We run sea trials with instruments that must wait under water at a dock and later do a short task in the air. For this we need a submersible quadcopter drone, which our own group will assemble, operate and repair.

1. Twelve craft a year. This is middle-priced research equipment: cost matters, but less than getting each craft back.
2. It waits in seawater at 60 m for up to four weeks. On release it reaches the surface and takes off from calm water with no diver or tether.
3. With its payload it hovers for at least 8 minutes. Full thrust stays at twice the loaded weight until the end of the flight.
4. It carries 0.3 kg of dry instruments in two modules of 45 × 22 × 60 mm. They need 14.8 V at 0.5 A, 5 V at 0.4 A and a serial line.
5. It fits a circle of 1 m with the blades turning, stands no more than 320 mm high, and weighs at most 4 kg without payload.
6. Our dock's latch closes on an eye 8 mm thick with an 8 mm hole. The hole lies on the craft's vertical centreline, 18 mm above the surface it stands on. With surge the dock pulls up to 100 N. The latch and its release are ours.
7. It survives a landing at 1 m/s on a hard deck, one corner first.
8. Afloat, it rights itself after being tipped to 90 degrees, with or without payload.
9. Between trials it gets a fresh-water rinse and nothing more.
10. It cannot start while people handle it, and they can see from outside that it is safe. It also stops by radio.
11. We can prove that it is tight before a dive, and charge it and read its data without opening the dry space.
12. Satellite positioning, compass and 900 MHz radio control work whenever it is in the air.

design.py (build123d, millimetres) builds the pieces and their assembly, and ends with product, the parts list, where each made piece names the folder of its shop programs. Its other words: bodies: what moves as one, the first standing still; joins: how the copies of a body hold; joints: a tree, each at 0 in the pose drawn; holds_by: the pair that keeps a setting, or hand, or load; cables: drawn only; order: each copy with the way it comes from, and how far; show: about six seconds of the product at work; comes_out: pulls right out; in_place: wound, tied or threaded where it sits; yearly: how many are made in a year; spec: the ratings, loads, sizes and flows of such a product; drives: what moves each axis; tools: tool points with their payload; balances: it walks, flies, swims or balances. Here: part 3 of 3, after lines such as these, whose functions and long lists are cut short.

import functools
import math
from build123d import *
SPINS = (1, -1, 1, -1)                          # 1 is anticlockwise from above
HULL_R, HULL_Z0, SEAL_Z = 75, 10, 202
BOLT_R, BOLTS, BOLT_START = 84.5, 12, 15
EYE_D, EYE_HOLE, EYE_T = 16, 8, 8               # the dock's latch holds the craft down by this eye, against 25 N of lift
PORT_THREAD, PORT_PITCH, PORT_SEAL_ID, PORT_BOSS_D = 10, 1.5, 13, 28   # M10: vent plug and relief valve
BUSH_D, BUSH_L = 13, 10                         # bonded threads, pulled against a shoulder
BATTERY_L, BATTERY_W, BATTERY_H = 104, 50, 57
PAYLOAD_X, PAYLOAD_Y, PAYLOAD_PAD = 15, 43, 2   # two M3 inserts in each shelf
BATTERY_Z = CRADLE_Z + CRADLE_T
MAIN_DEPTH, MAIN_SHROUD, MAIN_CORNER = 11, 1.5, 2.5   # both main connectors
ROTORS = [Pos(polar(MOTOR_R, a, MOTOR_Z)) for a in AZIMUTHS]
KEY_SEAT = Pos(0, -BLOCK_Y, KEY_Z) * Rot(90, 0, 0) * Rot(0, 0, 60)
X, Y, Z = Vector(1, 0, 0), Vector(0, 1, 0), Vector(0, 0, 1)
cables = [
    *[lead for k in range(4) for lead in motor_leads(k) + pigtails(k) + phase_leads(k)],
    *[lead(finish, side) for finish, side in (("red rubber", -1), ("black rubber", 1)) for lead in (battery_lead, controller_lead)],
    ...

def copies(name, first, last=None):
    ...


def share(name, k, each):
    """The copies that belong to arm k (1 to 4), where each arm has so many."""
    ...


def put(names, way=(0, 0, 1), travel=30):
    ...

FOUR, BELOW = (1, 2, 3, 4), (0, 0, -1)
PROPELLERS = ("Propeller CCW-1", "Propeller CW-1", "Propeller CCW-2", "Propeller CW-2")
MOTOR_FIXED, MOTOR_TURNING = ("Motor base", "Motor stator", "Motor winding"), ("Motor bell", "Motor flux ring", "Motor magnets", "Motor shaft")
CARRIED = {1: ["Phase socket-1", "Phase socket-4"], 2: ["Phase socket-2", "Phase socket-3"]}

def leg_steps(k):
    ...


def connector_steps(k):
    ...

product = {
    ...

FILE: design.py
    "bodies": {
        "frame": ["Hull-1"],
        **{f"rotor {k}": [*(f"{name}-{k}" for name in (*MOTOR_TURNING, "Shaft shim", "Shaft clip", "Propeller cap")), PROPELLERS[k - 1],
                          *share("Bearing inner ring", k, 2), *share("Propeller screw", k, 2)] for k in FOUR},
        "key": ["Arming key-1", "Key magnet-1"]},
    "joins": [
        *[[name, "Hull-1", "press"] for name in copies("Flange insert", 1, BOLTS) + copies("Hull insert", 1, 8)],
        *[[name, "Battery cradle-1", "press"] for name in copies("Payload insert", 1, 4)],
        *[[f"Stand insert-{k}", f"Socket carrier-{k}", "press"] for k in (1, 2)],
        *[[name, f"Pod-{k}", "press"] for k in FOUR for name in share("Pod insert", k, 4)],
        # Epoxy
        *[[name, "Hull-1", "glue"] for name in ("Reed switch-1", "Leak probe-1", "Plug insert-1", "Plug insert-2", "Key block-1")],
        ["Plug insert-3", "Key block-1", "glue"],
        *[[name, f"Socket carrier-{k}", "glue"] for k in (1, 2) for name in CARRIED[k]],
        *[join for k in FOUR for join in (
            [f"Arm-{k}", "Hull-1", "glue"], [f"Pod-{k}", f"Arm-{k}", "glue"], [f"Root pin-{k}", "Hull-1", "glue"], [f"Pod pin-{k}", f"Pod-{k}", "glue"],
            *[[name, f"Pod-{k}", "glue"] for name in share("Pod potting", k, 2)])],
        *[[f"Pod foam-{k}", f"Pod-{k}", "glue"] for k in FOUR],
        ["Gap pad-1", "Heat spreader-1", "glue"],
        *[[f"Heading tape-{k}", f"Pod-{k}", "glue"] for k in (1, 2)],
        ["Satellite receiver-1", "Receiver stand-1", "glue"], ["Radio receiver-1", "Receiver stand-1", "glue"],
        # The motors as they are sold
        *[join for k in FOUR for join in (
            [f"Shaft clip-{k}", f"Motor shaft-{k}", "snap"],
            *[[name, f"Motor base-{k}", "press"] for name in share("Bearing outer ring", k, 2)],
            [share("Bearing inner ring", k, 2)[1], f"Motor shaft-{k}", "press"])],
        # Plugs hold by their contacts' friction and are pulled by hand
        *[[f"{plug}-{k}", f"{socket}-{k}", "press"] for k in FOUR for plug, socket in (("Wet plug", "Bulkhead connector"), ("Phase plug", "Phase socket"))],
        *[join for kind in ("Battery", "Controller")
          for join in ([f"{kind} socket-1", "Power board-1", "solder"], [f"{kind} plug-1", f"{kind} socket-1", "press"])],
        *[join for kind, n in (("Two-pin", 1), ("Two-pin", 2), ("Fan", 1), ("Sensor", 1), ("Service", 1), ("Link", 1))
          for join in ([f"{kind} header-{n}", "Power board-1", "solder"], [f"{kind} plug-{n}", f"{kind} header-{n}", "press"])],
        ["Payload header-1", "Power board-1", "solder"],
        ["Battery strap-1", "Battery-1", "tie"], ["Battery strap-1", "Battery cradle-1", "tie"],   # closed by hook and loop
        ["Band clamp-1", "Hull-1", "clamp"], ["Band clamp-1", "Key block-1", "clamp"],
        ["Arming key-1", "Key magnet-1", "stake"], ["Desiccant-1", "Receiver stand-1", "snap"]],
    "joints": [
        *[{"name": f"rotor {k}", "type": "hinge", "on": "frame", "moves": f"rotor {k}", "at": list(ROTORS[k - 1].position), "axis": [0, 0, 1]} for k in FOUR],
        {"name": "key", "type": "screw", "on": "frame", "moves": "key", "at": list(KEY_SEAT.position), "axis": [0, -1, 0], "pitch": PORT_PITCH,
         "range": [0, 360 * BUSH_L / PORT_PITCH], "comes_out": True, "holds_by": ["Key seal-1", "Arming key-1"]}],
    # Direct drive at 0.0136 N m per ampere: 18 A rated, 29 A peak; 9,000 rpm on a full battery in air. The craft rises by its own lift, with
    # the rotors stopped; in water they are stepped open-loop at 200 rpm at most (0.17 N m, 12 A), either way, to move it or turn it upright
    "drives": [{"joint": f"rotor {k}", "by": [f"Motor stator-{k}", f"Motor magnets-{k}"], "rated": 0.25, "peak": 0.4, "speed": 54000, "brake": False} for k in FOUR],
    "tools": [{"on": "Battery cradle-1", "at": [0, PAYLOAD_Y, BATTERY_Z + BATTERY_H / 2], "payload_kg": 0.3}],
    "balances": True,  # it flies; unpowered it stands on its four pods
    "cables": cables,
    "order": [
        {"put": ["Hull-1"]},
        put(copies("Flange insert", 1, BOLTS)),
        put([*copies("Hull insert", 1, 8), *copies("Plug insert", 1, 2)], travel=190),
        {"put": ["Connector nut-5"], "path": [[0, 0, 15], [20, 0, 0], [0, 0, 170]]},
        put([*copies("Connector seal", 5, 6), "Port seal-2"], BELOW),
        put(["Depth sensor-1", "Service socket-1", "Relief valve-1"], BELOW, 40),
        {"put": ["Service nut-1"], "path": [[0, 0, 15], [20, 0, 0], [0, 0, 170]]},   # with a slotted socket on a long bar, while the hull is empty
        put("Service cap-1", BELOW),
        {"put": ["Reed switch-1"], "path": [[0, 15, 0], [0, 0, 180]]},
        {"put": ["Leak probe-1"], "path": [[0, 0, 18], [20, -20, 0], [0, 0, 170]]},
        *[step for k in FOUR for step in connector_steps(k)],
        *[step for k in FOUR for step in leg_steps(k)],
        {"group": "battery", "steps": [                 # strapped on the bench; the strap closes on top
            {"put": ["Battery cradle-1"]},
            put(copies("Payload insert", 1, 4)),
            put("Battery-1"),
            {"put": ["Battery strap-1"], "in_place": "threaded"}]},
        put("@battery", travel=180),
        put(copies("Cradle screw", 1, 4), travel=180),
        {"group": "deck", "steps": [
            {"put": ["Deck-1"]},
            put(copies("Damper", 1, 4)),
            put(copies("Deck nut", 1, 4), BELOW),
            put("Flight controller-1"),
            put(copies("Controller screw", 1, 4))]},
        {"group": "board", "steps": [
            {"put": ["Power board-1"]},
            put(["Battery socket-1", *copies("Two-pin header", 1, 2), "Sensor header-1", "Service header-1", "Payload header-1", "Link header-1"]),
            put(["Controller socket-1", "Fan header-1"], BELOW)]},
        *[{"group": f"carrier {k}", "steps": [{"put": [f"Socket carrier-{k}"]}, put(f"Stand insert-{k}"), put(CARRIED[k])]} for k in (1, 2)],
        {"group": "stand", "steps": [{"put": ["Receiver stand-1"]}, put("Satellite receiver-1"), put("Radio receiver-1", Y)]},
        {"group": "tray", "steps": [                    # its storeys are joined by screws and plugs only
            {"put": ["Heat spreader-1"]},
            put("Gap pad-1", BELOW),
            put("Speed controller-1", BELOW),
            put(copies("Clamp screw", 1, 4), BELOW),
            put(copies("Clamp nut", 1, 4)),
            put("Fan-1"),
            put(copies("Fan screw", 1, 2), travel=35),
            put(copies("Fan nut", 1, 2), BELOW),
            put(copies("Lower pillar", 1, 4)),
            put(copies("Spreader screw", 1, 4), BELOW),
            put("@board"),
            put(copies("Upper pillar", 1, 4)),
            put("Controller plug-1", BELOW),
            {"put": ["Fan plug-1"], "path": [[0, 0, -6], [0, 30, 0]]},
            put("Link plug-1"),
            put("@deck"),
            put(copies("Deck screw", 1, 4)),
            put("@carrier 1", -Y), put("@carrier 2", Y),
            put("@stand"),
            put(copies("Stand screw", 1, 2), travel=80)]},
        put("@tray", travel=100),
        put(copies("Deck screw", 5, 8)),
        put(copies("Phase plug", 1, 4), travel=60),
        put([*copies("Two-pin plug", 1, 2), "Sensor plug-1", "Service plug-1"], travel=60),

        {"put": ["Battery plug-1"], "path": [[MAIN_DEPTH + 1, 0, 0], [0, 0, 50]]},
        {"put": ["Desiccant-1"], "path": [[0, -15, 0], [-40, 0, 0]]},
        put("Main seal-1", travel=70),
        put("Dome-1", travel=80),
        put(copies("Flange screw", 1, BOLTS)),
        put("Port seal-1", BELOW),
        put("Vent plug-1", BELOW, 40),                  # after the leak test through its port
        {"group": "block", "steps": [{"put": ["Key block-1"]}, put("Plug insert-3", (0, 1, 0))]},
        put("@block", (0, -1, 0)),
        {"put": ["Band clamp-1"], "in_place": "opened"},
        {"put": copies("Heading tape", 1, 2), "in_place": "wound"},
        put(list(PROPELLERS)),
        put(copies("Propeller cap", 1, 4)),
        put(copies("Propeller screw", 1, 8)),
        put("Key seal-1", (0, -1, 0)),
        {"group": "key", "steps": [{"put": ["Key magnet-1"]}, put("Arming key-1", (0, -1, 0))]},
        put("@key", (0, -1, 0))],
    "show": [{"move": {f"rotor {k}": spin * (angle + spin * yaw) for k, spin in zip(FOUR, SPINS)}, "seconds": 1.5, "steady": True}
             for angle, yaw in ((360, 0), (1440, 0), (3060, 540), (5040, 540))],
    "spec": {
        "grams": 3530,
        "volts": 14.8, "watts": 1700,  # at full thrust; 500 W in hover
        "ip": 68,
        "loads": [*({"on": f"Motor cross-{k}", "newtons": 22, "way": [0, 0, 1]} for k in FOUR),   # full thrust
                  {"on": "Hull-1", "newtons": 100, "way": [0, 0, -1], "at": [0, 0, HULL_Z0 + (EYE_D - EYE_HOLE) / 2]}]},   # the dock's pull, with surge
}
